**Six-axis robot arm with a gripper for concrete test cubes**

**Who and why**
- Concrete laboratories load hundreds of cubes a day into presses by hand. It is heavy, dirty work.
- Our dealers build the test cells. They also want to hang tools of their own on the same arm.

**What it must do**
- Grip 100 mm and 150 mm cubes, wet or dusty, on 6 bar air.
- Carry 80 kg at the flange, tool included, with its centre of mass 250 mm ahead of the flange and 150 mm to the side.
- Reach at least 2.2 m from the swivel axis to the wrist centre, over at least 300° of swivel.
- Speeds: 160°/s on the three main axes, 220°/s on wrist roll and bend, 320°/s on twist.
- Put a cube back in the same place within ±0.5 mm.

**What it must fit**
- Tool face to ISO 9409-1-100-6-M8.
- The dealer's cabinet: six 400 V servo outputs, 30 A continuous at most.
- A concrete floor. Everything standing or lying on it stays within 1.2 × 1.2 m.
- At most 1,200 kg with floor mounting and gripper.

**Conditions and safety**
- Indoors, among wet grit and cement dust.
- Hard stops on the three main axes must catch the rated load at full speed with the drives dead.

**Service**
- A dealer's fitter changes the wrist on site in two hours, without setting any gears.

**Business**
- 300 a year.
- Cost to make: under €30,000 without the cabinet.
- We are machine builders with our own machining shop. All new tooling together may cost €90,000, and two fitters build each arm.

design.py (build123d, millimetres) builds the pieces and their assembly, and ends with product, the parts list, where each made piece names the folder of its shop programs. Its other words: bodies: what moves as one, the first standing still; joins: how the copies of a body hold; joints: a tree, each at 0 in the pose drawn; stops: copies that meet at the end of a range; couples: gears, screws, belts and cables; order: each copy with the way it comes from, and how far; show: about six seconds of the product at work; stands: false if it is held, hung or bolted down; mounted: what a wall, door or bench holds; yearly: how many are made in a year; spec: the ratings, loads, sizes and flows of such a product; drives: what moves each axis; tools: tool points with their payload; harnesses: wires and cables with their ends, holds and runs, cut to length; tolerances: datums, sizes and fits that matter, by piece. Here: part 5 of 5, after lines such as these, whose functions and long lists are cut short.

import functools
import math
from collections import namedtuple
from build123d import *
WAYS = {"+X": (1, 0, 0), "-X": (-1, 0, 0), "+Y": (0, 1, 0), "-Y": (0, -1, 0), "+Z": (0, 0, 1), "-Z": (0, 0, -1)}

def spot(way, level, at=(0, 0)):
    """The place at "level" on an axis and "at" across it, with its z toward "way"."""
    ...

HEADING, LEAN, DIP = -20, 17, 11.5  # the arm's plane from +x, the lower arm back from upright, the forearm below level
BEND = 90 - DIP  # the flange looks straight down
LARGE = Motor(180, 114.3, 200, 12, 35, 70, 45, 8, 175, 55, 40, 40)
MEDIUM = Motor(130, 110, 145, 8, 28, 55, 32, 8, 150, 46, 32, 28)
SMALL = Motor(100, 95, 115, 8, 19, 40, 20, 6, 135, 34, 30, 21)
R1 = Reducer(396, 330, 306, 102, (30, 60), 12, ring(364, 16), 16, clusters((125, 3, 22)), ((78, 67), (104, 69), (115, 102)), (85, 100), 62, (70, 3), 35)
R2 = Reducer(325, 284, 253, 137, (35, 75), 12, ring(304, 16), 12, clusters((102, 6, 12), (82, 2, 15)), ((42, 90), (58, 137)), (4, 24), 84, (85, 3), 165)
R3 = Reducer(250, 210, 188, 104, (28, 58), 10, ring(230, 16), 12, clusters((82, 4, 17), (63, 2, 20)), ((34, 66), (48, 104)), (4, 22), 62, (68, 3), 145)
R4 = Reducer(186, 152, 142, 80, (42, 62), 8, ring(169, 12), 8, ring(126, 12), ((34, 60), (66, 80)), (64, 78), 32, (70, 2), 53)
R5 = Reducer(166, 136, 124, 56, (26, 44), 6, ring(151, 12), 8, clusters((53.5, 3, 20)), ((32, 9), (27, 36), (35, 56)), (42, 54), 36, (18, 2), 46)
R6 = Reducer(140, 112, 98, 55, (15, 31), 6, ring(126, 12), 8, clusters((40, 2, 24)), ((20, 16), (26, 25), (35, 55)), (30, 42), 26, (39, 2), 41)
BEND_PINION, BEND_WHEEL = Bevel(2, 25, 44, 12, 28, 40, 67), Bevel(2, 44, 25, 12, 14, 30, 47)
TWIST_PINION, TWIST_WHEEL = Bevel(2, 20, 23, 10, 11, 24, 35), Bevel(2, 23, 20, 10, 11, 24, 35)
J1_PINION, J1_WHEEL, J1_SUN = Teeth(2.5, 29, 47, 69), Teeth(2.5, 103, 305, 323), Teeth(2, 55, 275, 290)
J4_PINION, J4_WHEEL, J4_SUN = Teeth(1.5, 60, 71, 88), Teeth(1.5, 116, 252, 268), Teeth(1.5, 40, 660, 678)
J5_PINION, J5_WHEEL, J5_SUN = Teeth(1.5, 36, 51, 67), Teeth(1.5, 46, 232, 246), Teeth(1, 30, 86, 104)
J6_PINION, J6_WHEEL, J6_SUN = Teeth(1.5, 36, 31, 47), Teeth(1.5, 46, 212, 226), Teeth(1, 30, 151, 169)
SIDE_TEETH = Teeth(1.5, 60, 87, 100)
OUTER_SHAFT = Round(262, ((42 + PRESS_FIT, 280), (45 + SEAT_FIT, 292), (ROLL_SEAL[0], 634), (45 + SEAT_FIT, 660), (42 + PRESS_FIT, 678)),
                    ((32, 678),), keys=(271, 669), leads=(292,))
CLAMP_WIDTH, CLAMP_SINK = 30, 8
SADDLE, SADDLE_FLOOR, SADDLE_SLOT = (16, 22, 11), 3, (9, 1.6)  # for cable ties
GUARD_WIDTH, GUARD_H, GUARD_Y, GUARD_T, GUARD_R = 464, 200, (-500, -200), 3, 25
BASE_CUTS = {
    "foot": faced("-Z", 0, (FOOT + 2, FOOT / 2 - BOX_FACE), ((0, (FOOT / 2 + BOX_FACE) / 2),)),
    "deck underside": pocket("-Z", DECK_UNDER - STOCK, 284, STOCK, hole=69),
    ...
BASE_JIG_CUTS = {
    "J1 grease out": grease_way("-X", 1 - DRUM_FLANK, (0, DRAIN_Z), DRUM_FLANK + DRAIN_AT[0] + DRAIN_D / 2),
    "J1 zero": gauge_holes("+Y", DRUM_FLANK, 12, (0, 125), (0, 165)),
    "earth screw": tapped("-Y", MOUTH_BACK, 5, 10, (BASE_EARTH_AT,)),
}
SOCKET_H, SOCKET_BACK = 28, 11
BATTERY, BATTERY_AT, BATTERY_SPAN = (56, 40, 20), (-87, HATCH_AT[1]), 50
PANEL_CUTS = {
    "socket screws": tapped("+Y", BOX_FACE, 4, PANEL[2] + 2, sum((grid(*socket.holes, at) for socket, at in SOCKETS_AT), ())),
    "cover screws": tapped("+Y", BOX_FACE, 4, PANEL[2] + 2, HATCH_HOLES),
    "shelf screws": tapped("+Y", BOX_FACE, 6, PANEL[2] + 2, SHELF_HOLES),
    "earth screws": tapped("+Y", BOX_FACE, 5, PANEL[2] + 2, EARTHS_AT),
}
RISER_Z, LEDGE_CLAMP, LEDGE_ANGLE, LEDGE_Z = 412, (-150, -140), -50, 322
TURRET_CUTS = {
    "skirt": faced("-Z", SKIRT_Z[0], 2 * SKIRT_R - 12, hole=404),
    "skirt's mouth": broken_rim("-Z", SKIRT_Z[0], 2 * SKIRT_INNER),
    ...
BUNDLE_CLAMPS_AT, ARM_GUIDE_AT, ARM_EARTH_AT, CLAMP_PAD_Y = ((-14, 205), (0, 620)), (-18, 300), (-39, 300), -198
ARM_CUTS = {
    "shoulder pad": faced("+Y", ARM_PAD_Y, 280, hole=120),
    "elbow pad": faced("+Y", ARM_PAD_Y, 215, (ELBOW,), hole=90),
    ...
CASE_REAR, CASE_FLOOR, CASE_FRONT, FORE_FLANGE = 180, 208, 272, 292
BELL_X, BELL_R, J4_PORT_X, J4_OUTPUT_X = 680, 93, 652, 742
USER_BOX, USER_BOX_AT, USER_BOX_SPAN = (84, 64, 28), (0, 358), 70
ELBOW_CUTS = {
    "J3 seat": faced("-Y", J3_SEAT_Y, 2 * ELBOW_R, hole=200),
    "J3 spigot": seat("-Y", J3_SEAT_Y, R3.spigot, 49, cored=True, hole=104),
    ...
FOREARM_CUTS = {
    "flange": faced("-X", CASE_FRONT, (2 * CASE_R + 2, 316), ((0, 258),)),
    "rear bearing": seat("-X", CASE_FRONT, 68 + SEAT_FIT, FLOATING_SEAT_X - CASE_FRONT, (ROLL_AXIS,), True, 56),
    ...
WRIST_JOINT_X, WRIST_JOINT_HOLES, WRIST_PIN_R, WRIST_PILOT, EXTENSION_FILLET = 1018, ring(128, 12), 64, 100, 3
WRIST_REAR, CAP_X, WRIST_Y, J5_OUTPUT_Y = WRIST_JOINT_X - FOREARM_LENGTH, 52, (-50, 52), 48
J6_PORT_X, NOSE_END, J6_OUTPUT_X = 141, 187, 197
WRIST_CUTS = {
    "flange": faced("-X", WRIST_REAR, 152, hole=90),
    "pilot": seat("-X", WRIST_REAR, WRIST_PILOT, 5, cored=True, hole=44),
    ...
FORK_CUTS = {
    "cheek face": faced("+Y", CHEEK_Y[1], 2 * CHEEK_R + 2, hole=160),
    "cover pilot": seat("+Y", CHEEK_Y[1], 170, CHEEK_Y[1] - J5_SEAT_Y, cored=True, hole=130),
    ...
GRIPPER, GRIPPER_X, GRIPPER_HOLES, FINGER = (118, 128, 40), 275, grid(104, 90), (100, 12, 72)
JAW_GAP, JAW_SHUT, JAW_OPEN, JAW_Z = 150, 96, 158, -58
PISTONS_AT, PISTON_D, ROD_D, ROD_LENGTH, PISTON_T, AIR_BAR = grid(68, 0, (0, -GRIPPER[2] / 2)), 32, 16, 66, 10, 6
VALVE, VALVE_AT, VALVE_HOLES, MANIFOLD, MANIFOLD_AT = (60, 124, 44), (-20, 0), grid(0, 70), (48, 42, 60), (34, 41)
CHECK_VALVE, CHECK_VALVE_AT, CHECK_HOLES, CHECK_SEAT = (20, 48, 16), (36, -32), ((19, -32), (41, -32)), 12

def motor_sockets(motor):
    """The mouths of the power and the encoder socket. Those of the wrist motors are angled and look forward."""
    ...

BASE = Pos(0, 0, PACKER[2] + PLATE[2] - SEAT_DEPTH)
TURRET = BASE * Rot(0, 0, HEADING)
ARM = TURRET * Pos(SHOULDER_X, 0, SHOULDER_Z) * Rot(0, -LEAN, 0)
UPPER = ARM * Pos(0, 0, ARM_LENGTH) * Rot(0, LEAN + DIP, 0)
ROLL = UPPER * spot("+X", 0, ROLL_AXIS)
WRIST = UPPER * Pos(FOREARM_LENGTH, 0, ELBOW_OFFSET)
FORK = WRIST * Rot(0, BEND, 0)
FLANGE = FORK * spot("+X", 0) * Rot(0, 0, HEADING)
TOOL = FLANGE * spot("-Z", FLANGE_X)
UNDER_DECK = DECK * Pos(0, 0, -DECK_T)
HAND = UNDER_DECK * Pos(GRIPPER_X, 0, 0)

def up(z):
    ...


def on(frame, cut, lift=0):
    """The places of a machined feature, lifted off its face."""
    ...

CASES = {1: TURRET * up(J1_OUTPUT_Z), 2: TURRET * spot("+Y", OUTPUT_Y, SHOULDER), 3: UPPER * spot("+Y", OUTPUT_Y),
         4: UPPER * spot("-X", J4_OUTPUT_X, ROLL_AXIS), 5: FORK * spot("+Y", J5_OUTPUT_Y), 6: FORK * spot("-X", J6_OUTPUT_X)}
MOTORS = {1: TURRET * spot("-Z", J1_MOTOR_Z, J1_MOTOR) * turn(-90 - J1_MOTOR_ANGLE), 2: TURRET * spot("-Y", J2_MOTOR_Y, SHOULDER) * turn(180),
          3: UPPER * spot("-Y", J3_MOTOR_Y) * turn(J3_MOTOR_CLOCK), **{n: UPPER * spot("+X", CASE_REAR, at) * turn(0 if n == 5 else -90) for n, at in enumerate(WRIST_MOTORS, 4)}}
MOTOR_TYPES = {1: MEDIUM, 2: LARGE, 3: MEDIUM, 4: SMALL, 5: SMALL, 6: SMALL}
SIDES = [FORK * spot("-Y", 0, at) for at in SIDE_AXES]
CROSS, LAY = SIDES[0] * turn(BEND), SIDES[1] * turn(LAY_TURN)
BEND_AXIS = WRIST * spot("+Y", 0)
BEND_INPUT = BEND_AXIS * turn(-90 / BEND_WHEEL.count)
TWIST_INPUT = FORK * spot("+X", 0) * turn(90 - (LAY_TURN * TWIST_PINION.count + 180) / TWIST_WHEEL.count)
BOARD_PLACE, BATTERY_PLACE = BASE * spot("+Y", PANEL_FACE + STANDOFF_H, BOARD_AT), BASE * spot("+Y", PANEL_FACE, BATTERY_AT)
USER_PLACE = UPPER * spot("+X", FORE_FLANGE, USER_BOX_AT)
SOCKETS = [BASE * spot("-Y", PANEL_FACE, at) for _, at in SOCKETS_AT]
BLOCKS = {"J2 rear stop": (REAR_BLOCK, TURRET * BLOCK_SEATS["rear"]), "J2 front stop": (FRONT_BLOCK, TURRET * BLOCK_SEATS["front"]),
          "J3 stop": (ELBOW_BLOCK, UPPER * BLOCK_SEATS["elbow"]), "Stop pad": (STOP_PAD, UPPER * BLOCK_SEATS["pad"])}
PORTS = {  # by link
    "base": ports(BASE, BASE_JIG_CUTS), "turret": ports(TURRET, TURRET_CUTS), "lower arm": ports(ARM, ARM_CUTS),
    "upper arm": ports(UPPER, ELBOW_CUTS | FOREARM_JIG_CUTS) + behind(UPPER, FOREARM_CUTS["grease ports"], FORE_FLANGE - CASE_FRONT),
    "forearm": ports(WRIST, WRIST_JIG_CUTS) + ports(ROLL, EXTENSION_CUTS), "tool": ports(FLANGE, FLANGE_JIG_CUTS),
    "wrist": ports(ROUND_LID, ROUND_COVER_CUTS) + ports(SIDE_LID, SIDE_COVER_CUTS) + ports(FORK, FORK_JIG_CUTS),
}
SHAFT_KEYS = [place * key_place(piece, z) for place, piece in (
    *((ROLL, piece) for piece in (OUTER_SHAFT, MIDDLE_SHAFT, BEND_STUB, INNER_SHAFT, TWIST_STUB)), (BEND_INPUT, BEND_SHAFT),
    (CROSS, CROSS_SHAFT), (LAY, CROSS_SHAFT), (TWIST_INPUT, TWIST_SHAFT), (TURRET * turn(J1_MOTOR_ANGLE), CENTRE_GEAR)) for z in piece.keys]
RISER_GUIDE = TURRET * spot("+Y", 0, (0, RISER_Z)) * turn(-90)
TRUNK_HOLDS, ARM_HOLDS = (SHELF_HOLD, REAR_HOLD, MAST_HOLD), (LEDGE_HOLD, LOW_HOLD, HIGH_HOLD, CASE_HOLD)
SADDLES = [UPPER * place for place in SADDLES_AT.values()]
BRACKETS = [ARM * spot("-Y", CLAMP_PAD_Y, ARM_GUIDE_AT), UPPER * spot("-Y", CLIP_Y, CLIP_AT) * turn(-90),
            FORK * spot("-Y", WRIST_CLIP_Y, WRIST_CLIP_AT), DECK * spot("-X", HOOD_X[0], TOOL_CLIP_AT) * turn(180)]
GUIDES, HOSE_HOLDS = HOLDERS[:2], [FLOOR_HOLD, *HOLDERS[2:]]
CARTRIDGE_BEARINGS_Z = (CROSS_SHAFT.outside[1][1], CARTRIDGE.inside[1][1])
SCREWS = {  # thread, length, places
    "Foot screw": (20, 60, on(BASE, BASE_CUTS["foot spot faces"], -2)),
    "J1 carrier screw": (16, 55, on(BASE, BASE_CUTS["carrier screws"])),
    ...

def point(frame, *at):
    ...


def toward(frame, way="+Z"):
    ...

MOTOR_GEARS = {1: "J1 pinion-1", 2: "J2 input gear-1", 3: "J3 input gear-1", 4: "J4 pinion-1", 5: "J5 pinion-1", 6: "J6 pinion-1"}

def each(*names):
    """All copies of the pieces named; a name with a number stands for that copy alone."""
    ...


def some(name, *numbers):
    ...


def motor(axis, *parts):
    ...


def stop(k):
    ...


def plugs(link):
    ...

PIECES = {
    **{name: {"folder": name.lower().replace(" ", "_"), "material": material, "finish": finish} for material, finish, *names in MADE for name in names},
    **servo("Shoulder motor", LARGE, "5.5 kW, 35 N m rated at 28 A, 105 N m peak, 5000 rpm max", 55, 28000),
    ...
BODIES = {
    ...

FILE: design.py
    "middle shaft": each("Middle shaft", "J5 wheel", "J5 bevel pinion", "Key-3", "Key-4", "Middle shaft bearing inner", "Pinion bearing inner", "Needle bearing",
                         "Middle shaft circlip", "Middle shaft rear bearing inner", "Steady bearing outer", "J6 pinion bearing outer",
                         "J5 pinion shaft", "J5 spline sleeve", "Pinion shaft bearing inner", "Locknut"),
    "inner shaft": each("Inner shaft", "J6 wheel", "J6 bevel pinion-1", "Key-5", "Key-6", "Inner shaft bearing inner", "Steady bearing inner", "J6 pinion bearing inner",
                        "Inner shaft circlip", "J6 pinion shim", "J6 pinion shaft", "J6 spline sleeve", "Thrust washer"),
    "J5 input": each("J5 input shaft", "J5 bevel wheel", "J5 input gear", "Key-7", "Key-8", "J5 wheel bearing inner", "J5 tail bearing inner", "J5 wheel shim",
                     "Input shaft circlip-1"),
    "cross shaft": each("Cross shaft-1", "J6 bevel wheel-1", "Side gear-1", "Key-9", "Key-10", "Cross shaft bearing inner", "Bearing spacer-1", "Side gear washer-1", "Side gear screw-1"),
    "lay shaft": each("Cross shaft-2", "J6 bevel pinion-2", "Side gear-2", "Key-11", "Key-12", "Lay shaft bearing inner", "Bearing spacer-2", "Side gear washer-2", "Side gear screw-2"),
    "J6 input": each("J6 input shaft", "J6 bevel wheel-2", "J6 input gear", "Key-13", "Key-14", "J6 wheel bearing inner", "J6 tail bearing inner", "Input shaft circlip-2"),
}

PRESSED = {  # what is pressed into or shrunk onto each piece
    "Floor plate-1": ("Foot dowel", "Foot diamond pin"), "Tool adapter-1": ("Diamond pin-2",),
    "Turret-1": ("Swivel seal",), "Forearm extension-1": ("Extension seal", "Diamond pin-3"),
    "Elbow housing-1": ("Forearm dowel", "Diamond pin-1", "Inner shaft bearing outer"), "Forearm-1": ("Outer shaft bearing outer-2", "Shaft seal"),
    "Wrist housing-1": ("Pinion shaft bearing outer", "Cheek bearing outer", "Cheek seal", "End cap"),
    "Bearing cartridge-1": ("Cross shaft bearing outer",), "Bearing cartridge-2": ("Lay shaft bearing outer",),
    "Centre gear-1": ("J1 wheel", "Centre gear bearing inner"), "Stop post-1": ("Stop buffer",),
    "Outer shaft-1": ("J4 wheel", "J4 input gear", "Outer shaft bearing inner"), "J4 wheel-1": ("Middle shaft rear bearing outer",),
    "Middle shaft-1": ("J5 wheel", "Needle bearing-1", "Needle bearing-2"), "Inner shaft-1": ("J6 wheel",),
    "J5 pinion shaft-1": ("J5 bevel pinion", "Pinion bearing inner", "Needle bearing-3", "Needle bearing-4"), "J6 pinion shaft-1": ("J6 bevel pinion-1",),
    "J5 input shaft-1": ("J5 bevel wheel", "J5 input gear", "J5 wheel bearing inner", "J5 tail bearing inner"),
    "Cross shaft-1": ("J6 bevel wheel-1", "Side gear-1", "Cross shaft bearing inner"), "Cross shaft-2": ("J6 bevel pinion-2", "Side gear-2", "Lay shaft bearing inner"),
    "J6 input shaft-1": ("J6 bevel wheel-2", "J6 input gear", "J6 wheel bearing inner", "J6 tail bearing inner"),
}
# These rings are push fits, so that their shafts can grow, their springs seat them and their covers come off
PUSHED = {"Centre gear bearing outer-1": "J1 reducer carrier-1", "Centre gear bearing outer-2": "Turret-1", "J5 tail bearing outer-1": "Round cover-1",
          "J6 tail bearing outer-1": "J6 reducer carrier-1", "Cheek bearing inner-1": "Bearing cartridge-1", "Pinion shaft bearing inner-1": "J5 pinion shaft-1",
          "Inner shaft bearing inner-1": "Inner shaft-1", "Outer shaft bearing outer-1": "Forearm-1", "Middle shaft rear bearing inner-1": "Middle shaft-1",
          "Pinion bearing outer-1": "Wrist housing-1", "Steady bearing outer-1": "Middle shaft-1", "J6 wheel bearing outer-1": "Wrist fork-1"}
# All screws go in with medium thread lock, and the grease plugs with thread sealant. Flange sealant closes both wrist covers, the gear case
# against the forearm, and the output faces of J2, J3, J5 and J6. Seals and the end cap are drawn at their fitted size
JOINS = [
    *([copy, host, "press"] for host, names in PRESSED.items() for copy in each(*names)),
    *([copy, host, "press"] for copy, host in PUSHED.items()),
    ["J5 wheel bearing outer-1", "J5 reducer carrier-1", "press"],  # a push fit bonded with retaining compound
    ["Guard front-1", "Connector guard-1", "weld"], ["Tool post-1", "Tool adapter-1", "weld"], ["Tool post-1", "Post foot-1", "weld"],  # MAG fillet welds
    ["Stop post-1", "Stop plate-1", "weld"],  # from below into a ground vee, and dressed flush
    *([packer, "Floor plate-1", "weld"] for packer in each("Packer")),
    ["Jaw pad-1", "Jaw-1", "glue"], ["Jaw pad-2", "Jaw-2", "glue"],
    ["J5 spline sleeve-1", "J5 pinion shaft-1", "glue"], ["J6 spline sleeve-1", "J6 pinion shaft-1", "glue"],  # retaining compound; their other halves slide, greased
]


def hinge(name, on_body, moves, frame, span=None, now=0):
    """A hinge about the z of "frame". "span" is in the robot's own angles, in which it now stands at "now"."""
    joint = {"name": name, "type": "hinge", "on": on_body, "moves": moves, "at": point(frame), "axis": toward(frame)}
    return {**joint, "range": [end - now for end in span]} if span else joint


def spindle(name, on_body, frame):
    return hinge(name, on_body, name, frame)


def jaw_slide(name, way):
    return {"name": name, "type": "slide", "on": "tool", "moves": name, "at": point(HAND, 0, 0, -24), "axis": toward(HAND, way),
            "range": [(JAW_SHUT - JAW_GAP) / 2, (JAW_OPEN - JAW_GAP) / 2]}


JOINTS = [
    hinge("J1", "base", "turret", CASES[1] * up(R1.length / 2), (-165, 165), HEADING - 90),
    hinge("J2", "turret", "lower arm", CASES[2] * up(R2.length / 2), (-80, 135), -LEAN),
    hinge("J3", "lower arm", "upper arm", CASES[3] * up(R3.length / 2), (-180, 75), LEAN + DIP),  # against the lower arm; with J2 the forearm reaches -210 to +260 from level
    hinge("J4", "upper arm", "forearm", ROLL * up(J4_OUTPUT_X - R4.length / 2), (-360, 360)),
    hinge("J5", "forearm", "wrist", BEND_AXIS, (-125, 125), BEND),
    hinge("J6", "wrist", "tool", FLANGE * up(J6_OUTPUT_X - R6.length / 2), (-450, 450), HEADING),
    jaw_slide("far jaw", "+Y"), jaw_slide("near jaw", "-Y"),
    *(spindle(f"J{n} rotor", "turret" if n < 3 else "upper arm", MOTORS[n]) for n in MOTORS),
    spindle("centre gear", "turret", TURRET * up(J1_WHEEL.start)),
    spindle("outer shaft", "upper arm", ROLL * up(OUTER_SHAFT.outside[0][1])),
    spindle("middle shaft", "upper arm", ROLL * up(WRIST_JOINT_X)),
    spindle("inner shaft", "upper arm", ROLL * up(CASE_FLOOR)),
    spindle("J5 input", "wrist", BEND_INPUT * up(J5_OUTPUT_Y)),
    spindle("cross shaft", "wrist", CROSS * up(CARTRIDGE_BEARINGS_Z[0])),
    spindle("lay shaft", "wrist", LAY * up(CARTRIDGE_BEARINGS_Z[0])),
    spindle("J6 input", "wrist", TWIST_INPUT * up(J6_SUN.start)),
]


def geared(follows, drive, ratio, *between):
    return {"follows": follows, "drive": drive, "ratio": ratio, "between": list(between)}


def spur(follows, drive, pinion, wheel, *between):
    return geared(follows, drive, -wheel.count / pinion.count, *between)


def unit(follows, drive, ratio, *between):
    return {**geared(follows, drive, ratio, *between), "unit": True}


# The wrist is a differential. In truth the middle shaft turns J4 - 79.2 J5, and the inner shaft J4 - 1.15 J5 + 54.22 J6.
COUPLES = [
    unit("centre gear", "J1", -R1.ratio, "Centre gear-1", "J1 reducer carrier-1"),
    geared("J1 rotor", "centre gear", J1_WHEEL.count / J1_PINION.count, "J1 pinion-1", "J1 wheel-1"),  # this motor hangs shaft down
    unit("J2 rotor", "J2", -R2.ratio, "J2 input gear-1", "J2 reducer carrier-1"),
    unit("J3 rotor", "J3", R3.ratio, "J3 input gear-1", "J3 reducer carrier-1"),
    unit("outer shaft", "J4", R4.ratio, "J4 input gear-1", "J4 reducer carrier-1"),
    spur("J4 rotor", "outer shaft", J4_PINION, J4_WHEEL, "J4 pinion-1", "J4 wheel-1"),
    unit("J5 input", "J5", -R5.ratio, "J5 input gear-1", "J5 reducer carrier-1"),
    geared("middle shaft", "J5 input", BEND_WHEEL.count / BEND_PINION.count, "J5 bevel pinion-1", "J5 bevel wheel-1"),
    spur("J5 rotor", "middle shaft", J5_PINION, J5_WHEEL, "J5 pinion-1", "J5 wheel-1"),
    unit("J6 input", "J6", R6.ratio, "J6 input gear-1", "J6 reducer carrier-1"),
    geared("lay shaft", "J6 input", -TWIST_WHEEL.count / TWIST_PINION.count, "J6 bevel pinion-2", "J6 bevel wheel-2"),
    spur("cross shaft", "lay shaft", SIDE_TEETH, SIDE_TEETH, "Side gear-1", "Side gear-2"),
    geared("inner shaft", "cross shaft", TWIST_WHEEL.count / TWIST_PINION.count, "J6 bevel pinion-1", "J6 bevel wheel-1"),
    spur("J6 rotor", "inner shaft", J6_PINION, J6_WHEEL, "J6 pinion-1", "J6 wheel-1"),
    unit("near jaw", "far jaw", 1, "Gripper finger-2", "Gripper finger-1"),
]

RATINGS = {1: (1880, 4900, 180), 2: (4900, 12000, 180), 3: (2200, 5500, 180), 4: (433, 1100, 255), 5: (430, 1100, 255), 6: (294, 700, 370)}
# Closing, air stands on the rod side of all four pistons: 4 x 362 N on the one axis of the two jaws, or 724 N a jaw.
# Less 15% for seals and rail, the rubber pads (friction 0.7) hold 87 kg at rest; dusty (0.35), they hold the 8 kg cube at 5 g.
GRIP_FORCE = round(2 * len(PISTONS_AT) * math.pi / 4 * (PISTON_D ** 2 - ROD_D ** 2) * AIR_BAR / 10)
DRIVES = [
    *({"joint": f"J{n}", "by": motor(n, "stator", "rotor"), "rated": rated, "peak": peak, "speed": speed, "brake": True, **({"with": f"J{n - 1}"} if n > 4 else {})}
      for n, (rated, peak, speed) in RATINGS.items()),
    {"joint": "far jaw", "by": ["Gripper body-1", "Gripper finger-1"], "rated": GRIP_FORCE, "peak": GRIP_FORCE, "speed": 100},
]


def put(frame, way, travel, *names):
    return {"put": [copy for name in names for copy in ([name] if name[0] == "@" else each(name))], "from": toward(frame, way), "travel": travel}


def first(*names):
    return {"put": each(*names)}


def group(name, *steps):
    return {"group": name, "steps": list(steps)}


def drive_in(name, *numbers):
    """Screws of one name that go in the same way."""
    _, length, places = SCREWS[name]
    return put(places[numbers[0] - 1 if numbers else 0], "+Z", length + 2, *(some(name, *numbers) or [name]))


def sideways(name, way, travel, side):
    """Brings a piece in from the side, and only then along its own way."""
    return {"put": [name], "path": [[travel * v for v in way], [round(300 * v, 1) for v in side]]}


def feed_in(name, *numbers, side=None, sunk=0):
    """Screws under an overhang: each comes in above its hole, from "side" or from outside their ring."""
    _, length, places = SCREWS[name]
    middle = sum((place.position for place in places), Vector()) / len(places)
    return [sideways(f"{name}-{k}", toward(place), length + sunk + 2, side or (place.position - middle).normalized())
            for k, place in enumerate(places, 1) if k in numbers or not numbers]


def bearing(name, k=1):
    return f"{name} inner-{k}", f"{name} outer-{k}"


def reducer_group(n, *steps):
    return group(f"J{n} reducer", first(f"J{n} reducer case", f"J{n} reducer carrier"), put(CASES[n], "-Z" if n == 5 else "+Z", 70, f"J{n} O-ring"), *steps)


def fit_motor(n, side=None):
    return [group(f"J{n} motor", first(*motor(n, "stator", "rotor", "brake", "encoder")), put(MOTORS[n], "+Z", 80, MOTOR_GEARS[n]), drive_in(f"J{n} gear screw"),
                  put(MOTORS[n], "+Z", 190, *motor(n, "O-ring"))),
            sideways(f"@J{n} motor", toward(MOTORS[n], "-Z"), J4_PINION.end + 4, side) if side else put(MOTORS[n], "-Z", 190, f"@J{n} motor")]


def fit_cartridge(k, name, bevel):
    side = SIDES[k - 1]
    return [group(f"{name} with its bevel", first(f"Cross shaft-{k}"), key(7 + 2 * k), put(side, "-Z", 30, bevel)),
            group(name, first(f"Bearing cartridge-{k}"), put(side, "-Z", 20, *bearing(f"{name} bearing")), put(side, "+Z", 40, f"Bearing spacer-{k}"),
                  put(side, "-Z", 80, f"@{name} with its bevel"), put(side, "+Z", 30, *bearing(f"{name} bearing", 2)), key(8 + 2 * k),
                  put(side, "-Z", 70, f"Cartridge shim-{k}"), put(side, "-Z", 60, f"Cartridge O-ring-{k}")),
            put(side, "+Z", 110, f"@{name}")]


def key(k):
    return put(SHAFT_KEYS[k - 1], "+Z", 6, f"Key-{k}")


def clamp_halves(name, *numbers):
    places = {"Trunk clamp": TRUNK_HOLDS, "Trunk guide": (RISER_GUIDE,), "Arm clamp": ARM_HOLDS, "Hose clamp": HOSE_HOLDS, "Hose guide": GUIDES}[name.removesuffix(" base")]
    return [put(places[k - 1], "+Z", 30, f"{name}-{k}") for k in numbers]


def fit_stop(k):
    size, place = list(BLOCKS.values())[k - 1]
    return [put(place, "+Z", 20, stop(k)[0]), put(place, "+Z", size.height + 14, *stop(k)[1:])]


def plug_up(*links):
    return [put(place, "+Z", 12, copy) for link in links for copy, place in zip(plugs(link), PORTS[link])]


ORDER = [
    first("Packer"), put(BASE, "+Z", 60, "Floor plate"), put(BASE, "+Z", 40, "Foot dowel", "Foot diamond pin"),
    group("centre gear", first("Centre gear"), put(BASE, "-Z", 30, *bearing("Centre gear bearing")), key(15), put(BASE, "+Z", 40, "J1 wheel"),
          put(BASE, "+Z", 30, *bearing("Centre gear bearing", 2))),
    reducer_group(1, put(BASE, "+Z", 50, "@centre gear")),
    group("swivel", first("Turret"), put(BASE, "-Z", 170, "Swivel seal"), put(BASE, "-Z", 170, "@J1 reducer"), drive_in("J1 case screw"),
          put(BASE, "-Z", 20, "Base O-ring", "Drain O-ring"), put(BASE, "-Z", 100, "Base"), drive_in("J1 carrier screw"),
          put(BASE, "-Z", 170, "Guard tube O-ring"), put(BASE, "-Z", 380, "Guard tube"), drive_in("Guard tube screw")),
    put(BASE, "+Z", 60, "@swivel"), *feed_in("Foot screw"), *plug_up("base", "turret"),
    group("J1 stop", first("Stop plate"), put(BASE, "+Z", 20, "Stop post"), put(BASE, "+Z", 30, "Stop buffer")),
    sideways("@J1 stop", WAYS["+Z"], 2, WAYS["-Y"]), drive_in("Stop plate screw"),
    reducer_group(2), put(TURRET, "-Y", 160, "@J2 reducer"), drive_in("J2 case screw"), *fit_motor(2), drive_in("J2 motor screw"),
    put(TURRET, "+Y", 20, "Trunk mast"), drive_in("Mast screw"), *fit_stop(2),
    put(ARM, "-Y", 60, "Lower arm"), drive_in("J2 carrier screw"), *plug_up("lower arm"),
    reducer_group(3),
    group("elbow", first("Elbow housing"), put(UPPER, "+X", 30, "Forearm dowel", "Diamond pin-1"), put(UPPER, "+X", 90, *bearing("Inner shaft bearing")),
          put(UPPER, "-Y", 120, "@J3 reducer"), drive_in("J3 case screw"), *fit_stop(3), *fit_stop(4), put(UPPER, "-Y", 12, "Grease nipple"),
          *(step for k, place in enumerate(SADDLES, 1) for step in (put(place, "+Z", 10, f"Tie saddle-{k}"), drive_in("Saddle screw", k)))),
    put(ARM, "+Y", 60, "@elbow"), drive_in("J3 carrier screw"), *fit_motor(3), drive_in("J3 motor screw"),
    group("inner shaft", first("Inner shaft"), put(ROLL, "+Z", 400, "Inner shaft circlip-1"), put(ROLL, "+Z", 400, *bearing("Steady bearing")),
          put(ROLL, "+Z", 400, "Inner shaft circlip-2")),
    group("long shafts", first("Middle shaft"), put(ROLL, "-Z", 40, "Needle bearing-1"), key(3), put(ROLL, "-Z", 30, "J5 wheel"), put(ROLL, "+Z", 800, "@inner shaft"),
          put(ROLL, "+Z", 70, "Needle bearing-2"), put(ROLL, "-Z", 40, "Thrust washer"), key(5), put(ROLL, "-Z", 40, "J6 wheel")),
    group("J6 pinion shaft", first("J6 pinion shaft"), put(ROLL, "+Z", 35, "Inner shaft circlip-3"), put(ROLL, "+Z", 35, *bearing("J6 pinion bearing"))),
    group("pinion shafts", first("J5 pinion shaft"), put(ROLL, "-Z", 60, "Needle bearing-3"), put(ROLL, "+Z", 50, "Needle bearing-4"),
          put(ROLL, "+Z", 50, *bearing("Pinion bearing")), put(ROLL, "+Z", 280, "@J6 pinion shaft"), key(4), put(ROLL, "+Z", 60, "J5 bevel pinion"),
          put(ROLL, "+Z", 30, "J6 pinion shim"), key(6), put(ROLL, "+Z", 30, "J6 bevel pinion-1"), put(ROLL, "-Z", 20, "J6 spline sleeve"), put(ROLL, "-Z", 40, "J5 spline sleeve")),
    group("J5 input", first("J5 input shaft"), key(8), put(WRIST, "+Y", 40, "J5 input gear"), put(WRIST, "+Y", 25, "Input shaft circlip-1")),
    reducer_group(5, put(WRIST, "-Y", 20, *bearing("J5 wheel bearing")), put(WRIST, "+Y", 100, "@J5 input"), put(WRIST, "-Y", 30, "J5 wheel shim"),
                  key(7), put(WRIST, "-Y", 40, "J5 bevel wheel"), put(WRIST, "+Y", 20, *bearing("J5 tail bearing"))),
    group("J6 input", first("J6 input shaft"), put(FORK, "-X", 40, *bearing("J6 wheel bearing")), key(13), put(FORK, "-X", 30, "J6 bevel wheel-2"),
          key(14), put(FORK, "+X", 30, "J6 input gear"), put(FORK, "+X", 20, "Input shaft circlip-2"), put(FORK, "+X", 20, *bearing("J6 tail bearing"))),
    reducer_group(6, put(FORK, "-X", 45, "J6 wheel shim"), put(FORK, "-X", 60, "@J6 input")),
    group("wrist", first("Wrist housing"), put(WRIST, "-X", 30, *bearing("Pinion shaft bearing")), put(WRIST, "+X", 150, "J5 pinion shim"),
          put(WRIST, "+X", 400, "@pinion shafts"), put(ROLL, "-Z", 60, "Locknut"), put(WRIST, "+X", 50, "End cap"),
          put(WRIST, "-Y", 25, *bearing("Cheek bearing")), put(WRIST, "-Y", 15, "Cheek seal"), put(FORK, "+X", 200, "Wrist fork"),
          put(WRIST, "+Y", 120, "@J5 reducer"), drive_in("J5 carrier screw"), drive_in("J5 case screw"), put(WRIST, "+Y", 30, "Round cover"), drive_in("Round cover screw"),
          *fit_cartridge(1, "Cross shaft", "J6 bevel wheel-1"), *fit_cartridge(2, "Lay shaft", "J6 bevel pinion-2"), drive_in("Cartridge screw"),
          put(FORK, "-Y", 30, "Side gear-1"), put(FORK, "-Y", 30, "Side gear-2"), put(FORK, "-Y", 10, "Side gear washer-1", "Side gear washer-2"), drive_in("Side gear screw"),
          put(FORK, "-Y", 20, "Side cover"), drive_in("Side cover screw"), put(FORK, "+X", 70, "J6 wave spring"),
          put(FORK, "+X", 100, "@J6 reducer"), drive_in("J6 case screw"), put(FORK, "+X", 20, "Tool flange"), drive_in("J6 carrier screw")),
    reducer_group(4),
    group("outer shaft", first("Outer shaft"), put(ROLL, "+Z", 60, *bearing("Outer shaft bearing", 2)), put(ROLL, "+Z", 40, "Outer shaft circlip"),
          key(2), put(ROLL, "+Z", 20, "J4 input gear")),
    group("extension", first("Forearm extension"), put(ROLL, "-Z", 60, "Extension seal"), put(ROLL, "-Z", 40, "Extension O-ring"), put(ROLL, "+Z", 20, "Diamond pin-3")),
    group("forearm", first("Forearm"), put(ROLL, "-Z", 30, "Shaft seal-1"), put(ROLL, "+Z", 70, "Shaft seal-2"), put(ROLL, "+Z", 440, "@outer shaft"),
          put(ROLL, "-Z", 40, *bearing("Outer shaft bearing")), key(1), put(ROLL, "-Z", 30, "J4 wheel"), put(ROLL, "-Z", 15, *bearing("Middle shaft rear bearing")),
          put(ROLL, "+Z", 40, "@J4 reducer"), drive_in("J4 case screw"), put(ROLL, "+Z", 50, "@extension"), *feed_in("J4 carrier screw"),
          put(ROLL, "-Z", 750, "@long shafts"), put(ROLL, "+Z", 90, "Middle shaft circlip-1"), put(ROLL, "+Z", 90, *bearing("Middle shaft bearing")),
          put(ROLL, "+Z", 70, "Middle shaft circlip-2"), put(ROLL, "+Z", 70, "Extension circlip")),
    put(ROLL, "+Z", 100, "@forearm"), *feed_in("Forearm screw"), *fit_motor(5), *fit_motor(6), put(UPPER, "-X", 260, *some("Wrist motor screw", *range(5, 13))),
    put(ROLL, "+Z", 30, "User box", "Socket cap"), drive_in("User box screw"),
    put(ROLL, "+Z", 70, "@wrist"), *feed_in("Wrist joint screw"),
    *clamp_halves("Trunk guide base", 1), *clamp_halves("Trunk clamp base", 2, 3), *clamp_halves("Arm clamp base", 1, 2, 3, 4),
    # The harness is drawn in here. Its tail is plugged, earthed and clamped on the plate outside the base, and slides in with it.
    group("connector plate", first("Connector plate"), put(BASE, "-Y", 30, "Power socket", "Bulkhead socket"), drive_in("Socket screw"), drive_in("Earth screw", 1, 2, 3),
          put(BASE, "+Y", 10, "Harness shelf"), drive_in("Shelf screw"), *clamp_halves("Trunk clamp base", 1), *clamp_halves("Trunk clamp", 1), drive_in("Trunk clamp screw", 1, 2)),
    put(BASE, "-Y", 220, "@connector plate"), drive_in("Connector plate screw"), drive_in("Earth screw", 4), drive_in("Earth screw", 5),
    *clamp_halves("Trunk guide", 1), *clamp_halves("Trunk clamp", 2, 3), *clamp_halves("Arm clamp", 1, 2, 3, 4),
    drive_in("Trunk guide screw"), *feed_in("Trunk clamp screw", 3, 4, side=WAYS["+Y"], sunk=CLAMP_SINK), *(drive_in("Arm clamp screw", k, k + 1) for k in (1, 3, 5, 7)),
    drive_in("Trunk clamp screw", 5, 6), *fit_stop(1),
    group("service cover", first("Service cover"), put(BASE, "+Y", 10, "Standoff"), put(BASE, "+Y", 10, "Junction board"), drive_in("Board screw"),
          put(BASE, "+Y", 10, "Encoder battery"), drive_in("Battery screw")),
    put(BASE, "-Y", 45, "@service cover"), drive_in("Service cover screw"),
    *fit_motor(1), put(BASE, "+Z", 260, "J1 motor screw"), *fit_motor(4, toward(UPPER)),
    put(UPPER, "-X", 260, *some("Wrist motor screw", 1, 2, 4)), *feed_in("Wrist motor screw", 3, side=toward(UPPER, "-Y")),
    *plug_up("upper arm", "forearm", "wrist", "tool"),
    group("post", first("Tool post"), put(TOOL, "+Z", 20, "Tool adapter"), put(TOOL, "-Z", 20, "Post foot"), put(TOOL, "+Z", 30, "Diamond pin-2")),
    put(TOOL, "-Z", 30, "@post"), *feed_in("Tool screw"),
    group("gripper", first("Gripper deck"), put(TOOL, "-Z", 20, "Gripper body", "Gripper finger"), put(TOOL, "-Z", 20, "Jaw rail", "Jaw carriage"), drive_in("Deck screw", *range(5, 13)),
          put(TOOL, "-Z", 20, "Jaw carrier-1", "Jaw carrier-2"), drive_in("Carriage screw"), put(TOOL, "-Z", 40, "Jaw-1", "Jaw-2"),
          drive_in("Jaw screw", 1, 2), drive_in("Jaw screw", 3, 4), drive_in("Long carriage screw"), drive_in("Jaw carrier screw"),
          put(TOOL, "-Y", 10, "Jaw pad-1"), put(TOOL, "+Y", 10, "Jaw pad-2"), put(TOOL, "-Z", 80, "Hood post"), drive_in("Deck screw", 1, 2, 3, 4),
          put(TOOL, "-X", 30, "Check valve"), drive_in("Check valve screw"),
          put(TOOL, "-Z", 20, "Valve"), drive_in("Valve screw"), put(TOOL, "-Z", 12, "Silencer")),
    put(TOOL, "-Z", 30, "@gripper"), drive_in("Post screw"),
    *(step for k, place in enumerate(BRACKETS, 1) for step in (put(place, "+Z", 10, f"Hose bracket-{k}"), drive_in("Bracket screw", 2 * k - 1, 2 * k))),
    # The conduit is laid into the open holders, and these are closed over it.
    *clamp_halves("Hose guide base", 1, 2), *clamp_halves("Hose clamp base", 1, 2, 3), *clamp_halves("Hose guide", 1, 2), *clamp_halves("Hose clamp", 1, 2, 3),
    drive_in("Hose guide screw"), *feed_in("Hose clamp screw", 1, 2, side=WAYS["+X"], sunk=CLAMP_SINK), *(drive_in("Hose clamp screw", k, k + 1) for k in (3, 5)),
    put(TOOL, "+Z", 100, "Gripper hood"), drive_in("Hood screw", 1, 2, 5, 6), drive_in("Hood screw", 3, 4, 7, 8),
    group("guard", first("Connector guard"), put(BASE, "-Y", 20, "Guard front")), put(BASE, "-Y", 200, "@guard"),
]


# ---------------------------------------------------------------- Wiring

# Rails, all from the controller's cabinet, which holds the fuses, the servo amplifiers, the brake outputs and the stop circuit's contactors:
#   3 x 400 V from amplifier n to motor n: J2 28 A (84 A peak) on 10 mm2; J1 and J3 13.5 A (41 A) on 2.5 mm2; J4 to J6 4.2 A (13 A) on 1.5 mm2.
#   At the top speeds of the axes, the windings make 317, 374, 370, 357, 353 and 351 V between lines.
#   24 V from brake output n to brake n, 1.2 A at most, on 0.5 mm2. Power socket-1 takes J1 to J3, and Bulkhead socket-2 J4 to J6.
#   5 V, 0.6 A, and an RS-485 pair from each amplifier: Bulkhead socket-1, the junction board, then a screened cable to each encoder.
#   3.6 V from the battery, through the board's diodes, keeps the encoders' turn counts. Eight user lines end in the box on the forearm.
#   Each motor socket's earth terminal has its own stud on the connector plate, the main one in 10 mm2, and a 10 mm2 strap joins the plate to the base.
#   The lower arm is earthed by a ring lug, and the turret and the elbow through their motors' frames.
#   24 V, 0.3 A, and air at 6 bar reach the gripper's valve through the outer conduit; two outputs work the valve, two inputs read the jaws.
MOTOR_WIRES = {LARGE: ("10 mm2 PTFE flex", 28, 1.2), MEDIUM: ("2.5 mm2 PTFE flex", 13.5, 0.9), SMALL: ("1.5 mm2 flex", 4.2, 0.5)}  # wire, motor amps, brake amps
MAIN_EARTH = "10 mm2 flex green-yellow"
COLOURS = ("white", "brown", "green", "yellow", "grey", "pink", "blue", "red")  # DIN 47100
USER_NETS = [f"USER{k}" for k in range(1, 9)]
SIGNAL_NETS = ["+5V", "+5V", *(f"SD{n}+" for n in MOTORS), *USER_NETS[:4], "GND", "GND", *(f"SD{n}-" for n in MOTORS), *USER_NETS[4:]]


def encoder_nets(n):
    return ["+5V", "GND", f"SD{n}+", f"SD{n}-", "VBAT", "FG"]


def lead(frame, *points):
    return [point(frame, *at) for at in points]


def plug(copy, kind, mouth, **words):
    return {"on": copy, "by": kind, "at": point(mouth), "out": toward(mouth), **words}


def held(copy, place):
    return {"by": copy, "at": point(place), "along": toward(place, "+X"), "after": copy}


def lug(k, way):
    """A ring lug under an earth screw in the base; its wire leaves along "way"."""
    seat = (on(BASE, PANEL_CUTS["earth screws"]) + on(BASE, BASE_JIG_CUTS["earth screw"]))[k - 1]
    return {"on": f"Earth screw-{k}", "by": "ring M5", "at": point(seat), "out": toward(BASE, way), "row": toward(seat)}


def guided(guide):
    return lead(guide, (-CLAMP_WIDTH, 0, 0), (CLAMP_WIDTH, 0, 0))


def tied(k, bundle):
    return {"tie": f"Tie saddle-{k}", "at": point(SADDLES[k - 1], 0, 0, SADDLE[2] + bundle / 2), "along": toward(SADDLES[k - 1], "+X")}


def breakout(frame, at, along):
    return {"at": point(frame, *at), "along": toward(frame, along)}


def run(cover, *via):
    return {"via": list(via), "cover": cover}


def bulkhead(k, pins, amps):
    return plug("Connector plate-1", f"heavy-duty {pins}", SOCKETS[k - 1] * spot("-Z", -SOCKET_BACK), drawn=each("Power socket", "Bulkhead socket")[k - 1],
                amps=amps, keyed="coding pins")


def motor_ends(n):
    power, encoder = (MOTORS[n] * mouth for mouth in motor_sockets(MOTOR_TYPES[n]))
    words = {"fitted_in_place": True, "keyed": "by the length of the lead", **({"after": f"@J{n} motor"} if n in (1, 4) else {})}
    return {f"M{n}": plug(*motor(n, "stator"), {LARGE: "M40 6", MEDIUM: "M23 6", SMALL: "M17 6"}[MOTOR_TYPES[n]], power, **words), f"E{n}": plug(*motor(n, "encoder"), "M12 8", encoder, **words)}


def motor_wires(n):
    size, amps, brake = MOTOR_WIRES[MOTOR_TYPES[n]]
    cores = ((f"U{n}", size, "white", amps), (f"V{n}", size, "white", amps), ("PE", size, "green-yellow", 0),
             (f"BRAKE{n}+", "0.5 mm2 flex", "grey", brake), (f"BRAKE{n}-", "0.5 mm2 flex", "blue", brake), (f"W{n}", size, "white", amps))  # phases are numbered
    socket, before = "wrist motors" if n > 3 else "main motors", 6 * ((n - 1) % 3)
    return [[net, f"{socket}.{before + pin}", f"M{n}.{pin}", f"{wire} 600 V {colour}", load] for pin, (net, wire, colour, load) in enumerate(cores, 1)]


def cable(kind, d, start, end, nets):
    return {"kind": kind, "d": d, "from": start, "to": end, "cores": [[net, str(pin), str(pin), COLOURS[pin - 1], 0.1] for pin, net in enumerate(nets, 1)]}


# Outside the castings all motor wires lie in closed sleeves, which also run on under the spiral wrap
# The trunk is laid untwisted with J1 at 0, loose in its sleeve. It twists between the shelf and the mast, where 460 mm stand on the axis:
# 360 degrees a metre at the ends of J1's range, and its cables bear 410. The bend above the mast goes round with the turret, and doesn't flex.
WRAP, TRUNK, SLEEVE, BRAID, CONDUIT = "white spiral", "white sleeve", "sleeve", "braid", "conduit 20"
ARM_HARNESS = {
    "name": "Arm", "after": "Arm clamp base-4",
    "ends": {
        "main motors": bulkhead(1, 20, 40),  # J2's phases and earth have the four 40 A contacts, 20 is the earth terminal, and the others have 16 A
        "signals": bulkhead(2, 24, 10), "wrist motors": bulkhead(3, 19, 16),
        "main earth": lug(1, "-X"), "wrist earth": lug(2, "-X"),
        "arm earth": plug("Earth screw-5", "ring M5", ARM * spot("-Z", ARM_EARTH_AT[1], (ARM_EARTH_AT[0], CLAMP_PAD_Y)), row=toward(ARM, "-Y")),
        **{f"P{n}": {"board": "Junction board-1", "ref": f"J{n}", "keyed": "numbered sleeves"} for n in range(1, 10)},
        "battery": plug("Encoder battery-1", "lead", BATTERY_PLACE * up(BATTERY[2])),
        "user": plug("User box-1", "M12 8", USER_PLACE * spot("+Y", USER_BOX[1] / 2, (18, USER_BOX[2] / 2)), fitted_in_place=True),
        **{name: end for n in MOTORS for name, end in motor_ends(n).items()},
    },
    "holds": {
        **{name: held(f"Trunk clamp-{k}", TRUNK_HOLDS[k - 1]) for k, name in enumerate(("shelf", "rear", "mast"), 1)},
        **{name: held(f"Arm clamp-{k}", ARM_HOLDS[k - 1]) for k, name in enumerate(("ledge", "low", "high", "case"), 1)},
        "fork": breakout(TURRET, (-232, 90, 358), "-Y"), "crown": tied(1, 21), "flank": tied(2, 10), "web": tied(3, 10),
    },
    "runs": [
        run(BRAID, "main motors", 190, "shelf"), run(BRAID, "wrist motors", 215, "shelf"), ["main motors", 95, "main earth"], ["wrist motors", 92, "wrist earth"],
        run("ties", "signals", 185, "P7"), ["battery", 70, "P9"], *([f"P{n}", {5: 275, 6: 260}.get(n, 250), "shelf"] for n in (*MOTORS, 8)),
        run(TRUNK, "shelf", 665, *lead(BASE, (0, -40, 88), (0, 0, 180), (0, 0, 330), (0, 0, RISER_Z)), "mast",
            720, *lead(TURRET, (15, 18, 700), (70, 85, 725), (118, 130, 620), (120, 145, 410)), "rear"),
        run(WRAP, "rear", 350, *lead(TURRET, (-110, 232, 355), (-190, 178, 358)), "fork", 255, *lead(TURRET, (-212, -30, 350)), "ledge",
            760, *lead(TURRET, (-40, -235, 350), (120, -255, 370)), *lead(ARM, (-51, -240, -67), (-14, -225, 60)), "low", 417, "high",
            790, *lead(ARM, (-10, -232, 740), (10, -242, 860)), *lead(UPPER, (40, -225, 150), (147, -160, 290)), "case"),
        run(TRUNK, "case", 190, *lead(UPPER, (268, -100, 412), (250, -44, 434)), "crown"),
        run(SLEEVE, "fork", 245, *lead(TURRET, (-240, 0, 390), (-250, -25, 450)), "M1"), ["fork", 335, *lead(TURRET, (-222, -10, 400), (-230, -25, 530)), "E1"],
        run(SLEEVE, "rear", 305, *lead(TURRET, (-40, 212, 430)), "M2"), ["rear", 390, *lead(TURRET, (-30, 240, 430), (40, 310, 530)), "E2"],
        run(SLEEVE, "crown", 335, *lead(UPPER, (155, 5, 440), (190, 85, 420), (215, 130, 335)), "flank", 290, *lead(UPPER, (200, 125, 190), (130, 65, 135)), "web",
            315, *lead(UPPER, (-40, 55, 160), (-135, 110, 160)), "M3"),
        ["web", 360, *lead(UPPER, (-20, 70, 160), (-110, 190, 150)), "E3"],
        run(SLEEVE, "crown", 170, *lead(UPPER, (160, 10, 424), (152, 66, 395)), "M4"), ["crown", 230, *lead(UPPER, (130, 10, 410), (105, 62, 385)), "E4"],
        run(SLEEVE, "crown", 165, *lead(UPPER, (160, -64, 390)), "M5"), ["crown", 210, *lead(UPPER, (130, -60, 390)), "E5"],
        run(SLEEVE, "crown", 315, *lead(UPPER, (155, 60, 415), (168, 120, 310)), "M6"), ["crown", 378, *lead(UPPER, (135, 70, 415), (110, 142, 290)), "E6"],
        ["case", 115, "user"], ["low", 95, "arm earth"],
    ],
    "wires": [
        *(wire for n in MOTORS for wire in motor_wires(n)), ["PE", "wrist motors.19", "wrist earth.1", "4 mm2 flex green-yellow"],
        ["PE", "main motors.19", "arm earth.1", "2.5 mm2 flex green-yellow"], ["PE", "main motors.20", "main earth.1", MAIN_EARTH],
        *([net, f"signals.{pin}", f"P7.{pin}", f"AWG24 {COLOURS[pin % 8]}", 0.3] for pin, net in enumerate(SIGNAL_NETS, 1)),
        ["BAT1", "battery.1", "P9.1", "AWG24 red", 0.01], ["GND", "battery.2", "P9.2", "AWG24 black", 0.01],
    ],
    "cables": [*(cable("3x2x0.25 screened robot cable, grey", 4.8, f"P{n}", f"E{n}", encoder_nets(n)) for n in MOTORS),
               cable("8x0.14 robot cable, grey", 4.9, "P8", "user", USER_NETS)],
}
EARTH_STRAP = {"name": "Earth strap", "after": "Connector plate screw-1", "ends": {"plate": lug(3, "+Z"), "base": lug(4, "-Z")},
               "runs": [["plate", 130, "base"]], "wires": [["PE", "plate.1", "base.1", MAIN_EARTH]]}
MANIFOLD_FACE, MANIFOLD_END, GRIPPER_END = MANIFOLD_AT[1] - MANIFOLD[1] / 2, MANIFOLD_AT[0] + MANIFOLD[0] / 2, GRIPPER_X - GRIPPER[0] / 2

TOOL_HARNESS = {
    "name": "Tool supply", "after": "Hose clamp base-3",
    "ends": {
        **{name: {"by": "open", "at": [x, GUARD_Y[0] - 10, 10], "out": [0, 1, 0]} for name, x in (("air in", 30), ("cabinet", -50))},
        "air": plug("Valve-1", "fitting", UNDER_DECK * spot("-Y", MANIFOLD_FACE, (MANIFOLD_AT[0], -45)), fitted_in_place=True),  # a bare hose, pushed in
        "valve": plug("Valve-1", "M12 8", UNDER_DECK * spot("-Y", MANIFOLD_FACE, (MANIFOLD_AT[0], -22)), fitted_in_place=True),
    },
    "holds": {name: held(f"Hose clamp-{k}", HOSE_HOLDS[k - 1]) for k, name in enumerate(("floor", "wrist", "deck"), 1)},
    "runs": [
        ["air in", 730, [30, -420, 60], [47, -374, 195], [160, -370, 250], [235, -356, 205], "floor"],
        ["cabinet", 815, [-48, -430, 60], [-46, -376, 205], [30, -378, 280], [190, -365, 245], [250, -352, 195], "floor"],
        run(CONDUIT, "floor", 4280, [460, -290, 100], [570, -130, 125], [570, 170, 125], [430, 400, 95], [270, 310, 78], [250, -50, 120],
            *lead(ARM, (-35, -265, -220), (37, -250, -13)), *guided(GUIDES[0]), *lead(ARM, (55, -232, 472), (112, -238, 602), (198, -210, 683)),
            *lead(UPPER, (334, -140, 8), (451, -120, 120)), *guided(GUIDES[1]), *lead(UPPER, (735, -120, 176), (856, -125, 132), (983, -125, 61), (1136, -120, 13)), "wrist",
            1110, [1440, -600, 1100], [1530, -610, 890], [1520, -620, 700], [1400, -640, 640], [1300, -630, 680], "deck"),
        ["deck", 125, "air"], ["deck", 88, "valve"],
    ],
    "cables": [{"kind": "PU hose 8x5, blue", "d": 8, "from": "air in", "to": "air"},
               cable("6x0.25 robot cable, grey", 6, "cabinet", "valve", ("+24V", "0V", "GRIP", "RELEASE", "GRIPPED", "OPEN"))],
}


def jumper(name, by, y, z, length, line, copy="Gripper body-1", end=GRIPPER_END):
    """One line from the valve's manifold to the gripper."""
    ends = {"valve": plug("Valve-1", by, UNDER_DECK * spot("+X", MANIFOLD_END, (y, z))), "gripper": plug(copy, by, UNDER_DECK * spot("-X", end, (y, z)))}
    return {"name": name, "after": "Silencer-1", "ends": ends, "runs": [["valve", length, "gripper"]], "cables": [line]}


AIR_LINE = {"kind": "PU hose 6x4, blue", "d": 6, "from": "valve", "to": "gripper"}
AIR_END = "Check valve-1", GRIPPER_END - CHECK_VALVE[0]  # where both air lines end
HARNESSES = [ARM_HARNESS, EARTH_STRAP, TOOL_HARNESS, jumper("Grip air", "fitting", 30, -32, 144, AIR_LINE, *AIR_END),
             jumper("Release air", "fitting", 52, -32, 144, AIR_LINE, *AIR_END),
             jumper("Jaw switches", "M8 3", 41, -14, 105, cable("3x0.14 cable", 3, "valve", "gripper", ("+24V", "GRIPPED", "OPEN")))]
product = {
    "name": "Six-axis industrial robot arm with cube gripper",
    "yearly": 300,
    "pieces": PIECES,
    "bodies": BODIES,
    "joins": JOINS,
    "joints": JOINTS,
    "stops": [{"joint": "far jaw", "at": (gap - JAW_GAP) / 2, "between": ["Gripper finger-1", "Gripper body-1"]} for gap in (JAW_SHUT, JAW_OPEN)],
    "couples": COUPLES,
    "drives": DRIVES,
    "tools": [{"on": "Tool flange-1", "at": point(TOOL), "payload_kg": 80}],
    "harnesses": HARNESSES,
    "order": ORDER,
    "show": [
        {"move": {"J2": 14, "J3": 0, "J5": -14, "far jaw": 4}, "seconds": 1},
        {"move": {"far jaw": -25}, "seconds": 0.4},
        {"move": {"J1": 45, "J2": 0, "J3": -14, "J4": 20, "J5": 8, "J6": 20}, "seconds": 1.1},
        {"move": {"J1": 110, "J2": 28, "J3": -38, "J4": 0, "J5": 10, "J6": 20}, "seconds": 1.4},
        {"move": {"far jaw": 4}, "seconds": 0.4},
        {"move": {"J1": 60, "J2": 0, "J3": -14, "J4": -30, "J5": -25, "J6": 45}, "seconds": 1.1},
        {"move": {"J1": 0, "J2": 0, "J3": 0, "J4": 0, "J5": 0, "J6": 0, "far jaw": 0}, "seconds": 1.2},
    ],
    "stands": False,
    "mounted": each("Packer", "Connector guard"),  # the site's anchors go through the floor plate (4 x M20) and the guard's feet (4 x M8)
    "tolerances": {name: {"features": [{"at": point(spot(cut.way, cut.level, at), 0, 0, -cut.depth / 2), "d": cut.d, "size": "H8"}
                                       for cut in cuts.values() if cut.kind == "seat" and cut.d > 100 for at in cut.at]}
                   for name, cuts in (("Base", BASE_CUTS), ("Turret", TURRET_CUTS), ("Lower arm", ARM_CUTS), ("Elbow housing", ELBOW_CUTS),
                                      ("Forearm", FOREARM_CUTS), ("Wrist housing", WRIST_CUTS), ("Wrist fork", FORK_CUTS))},
    "spec": {"grams": 1030000},
}
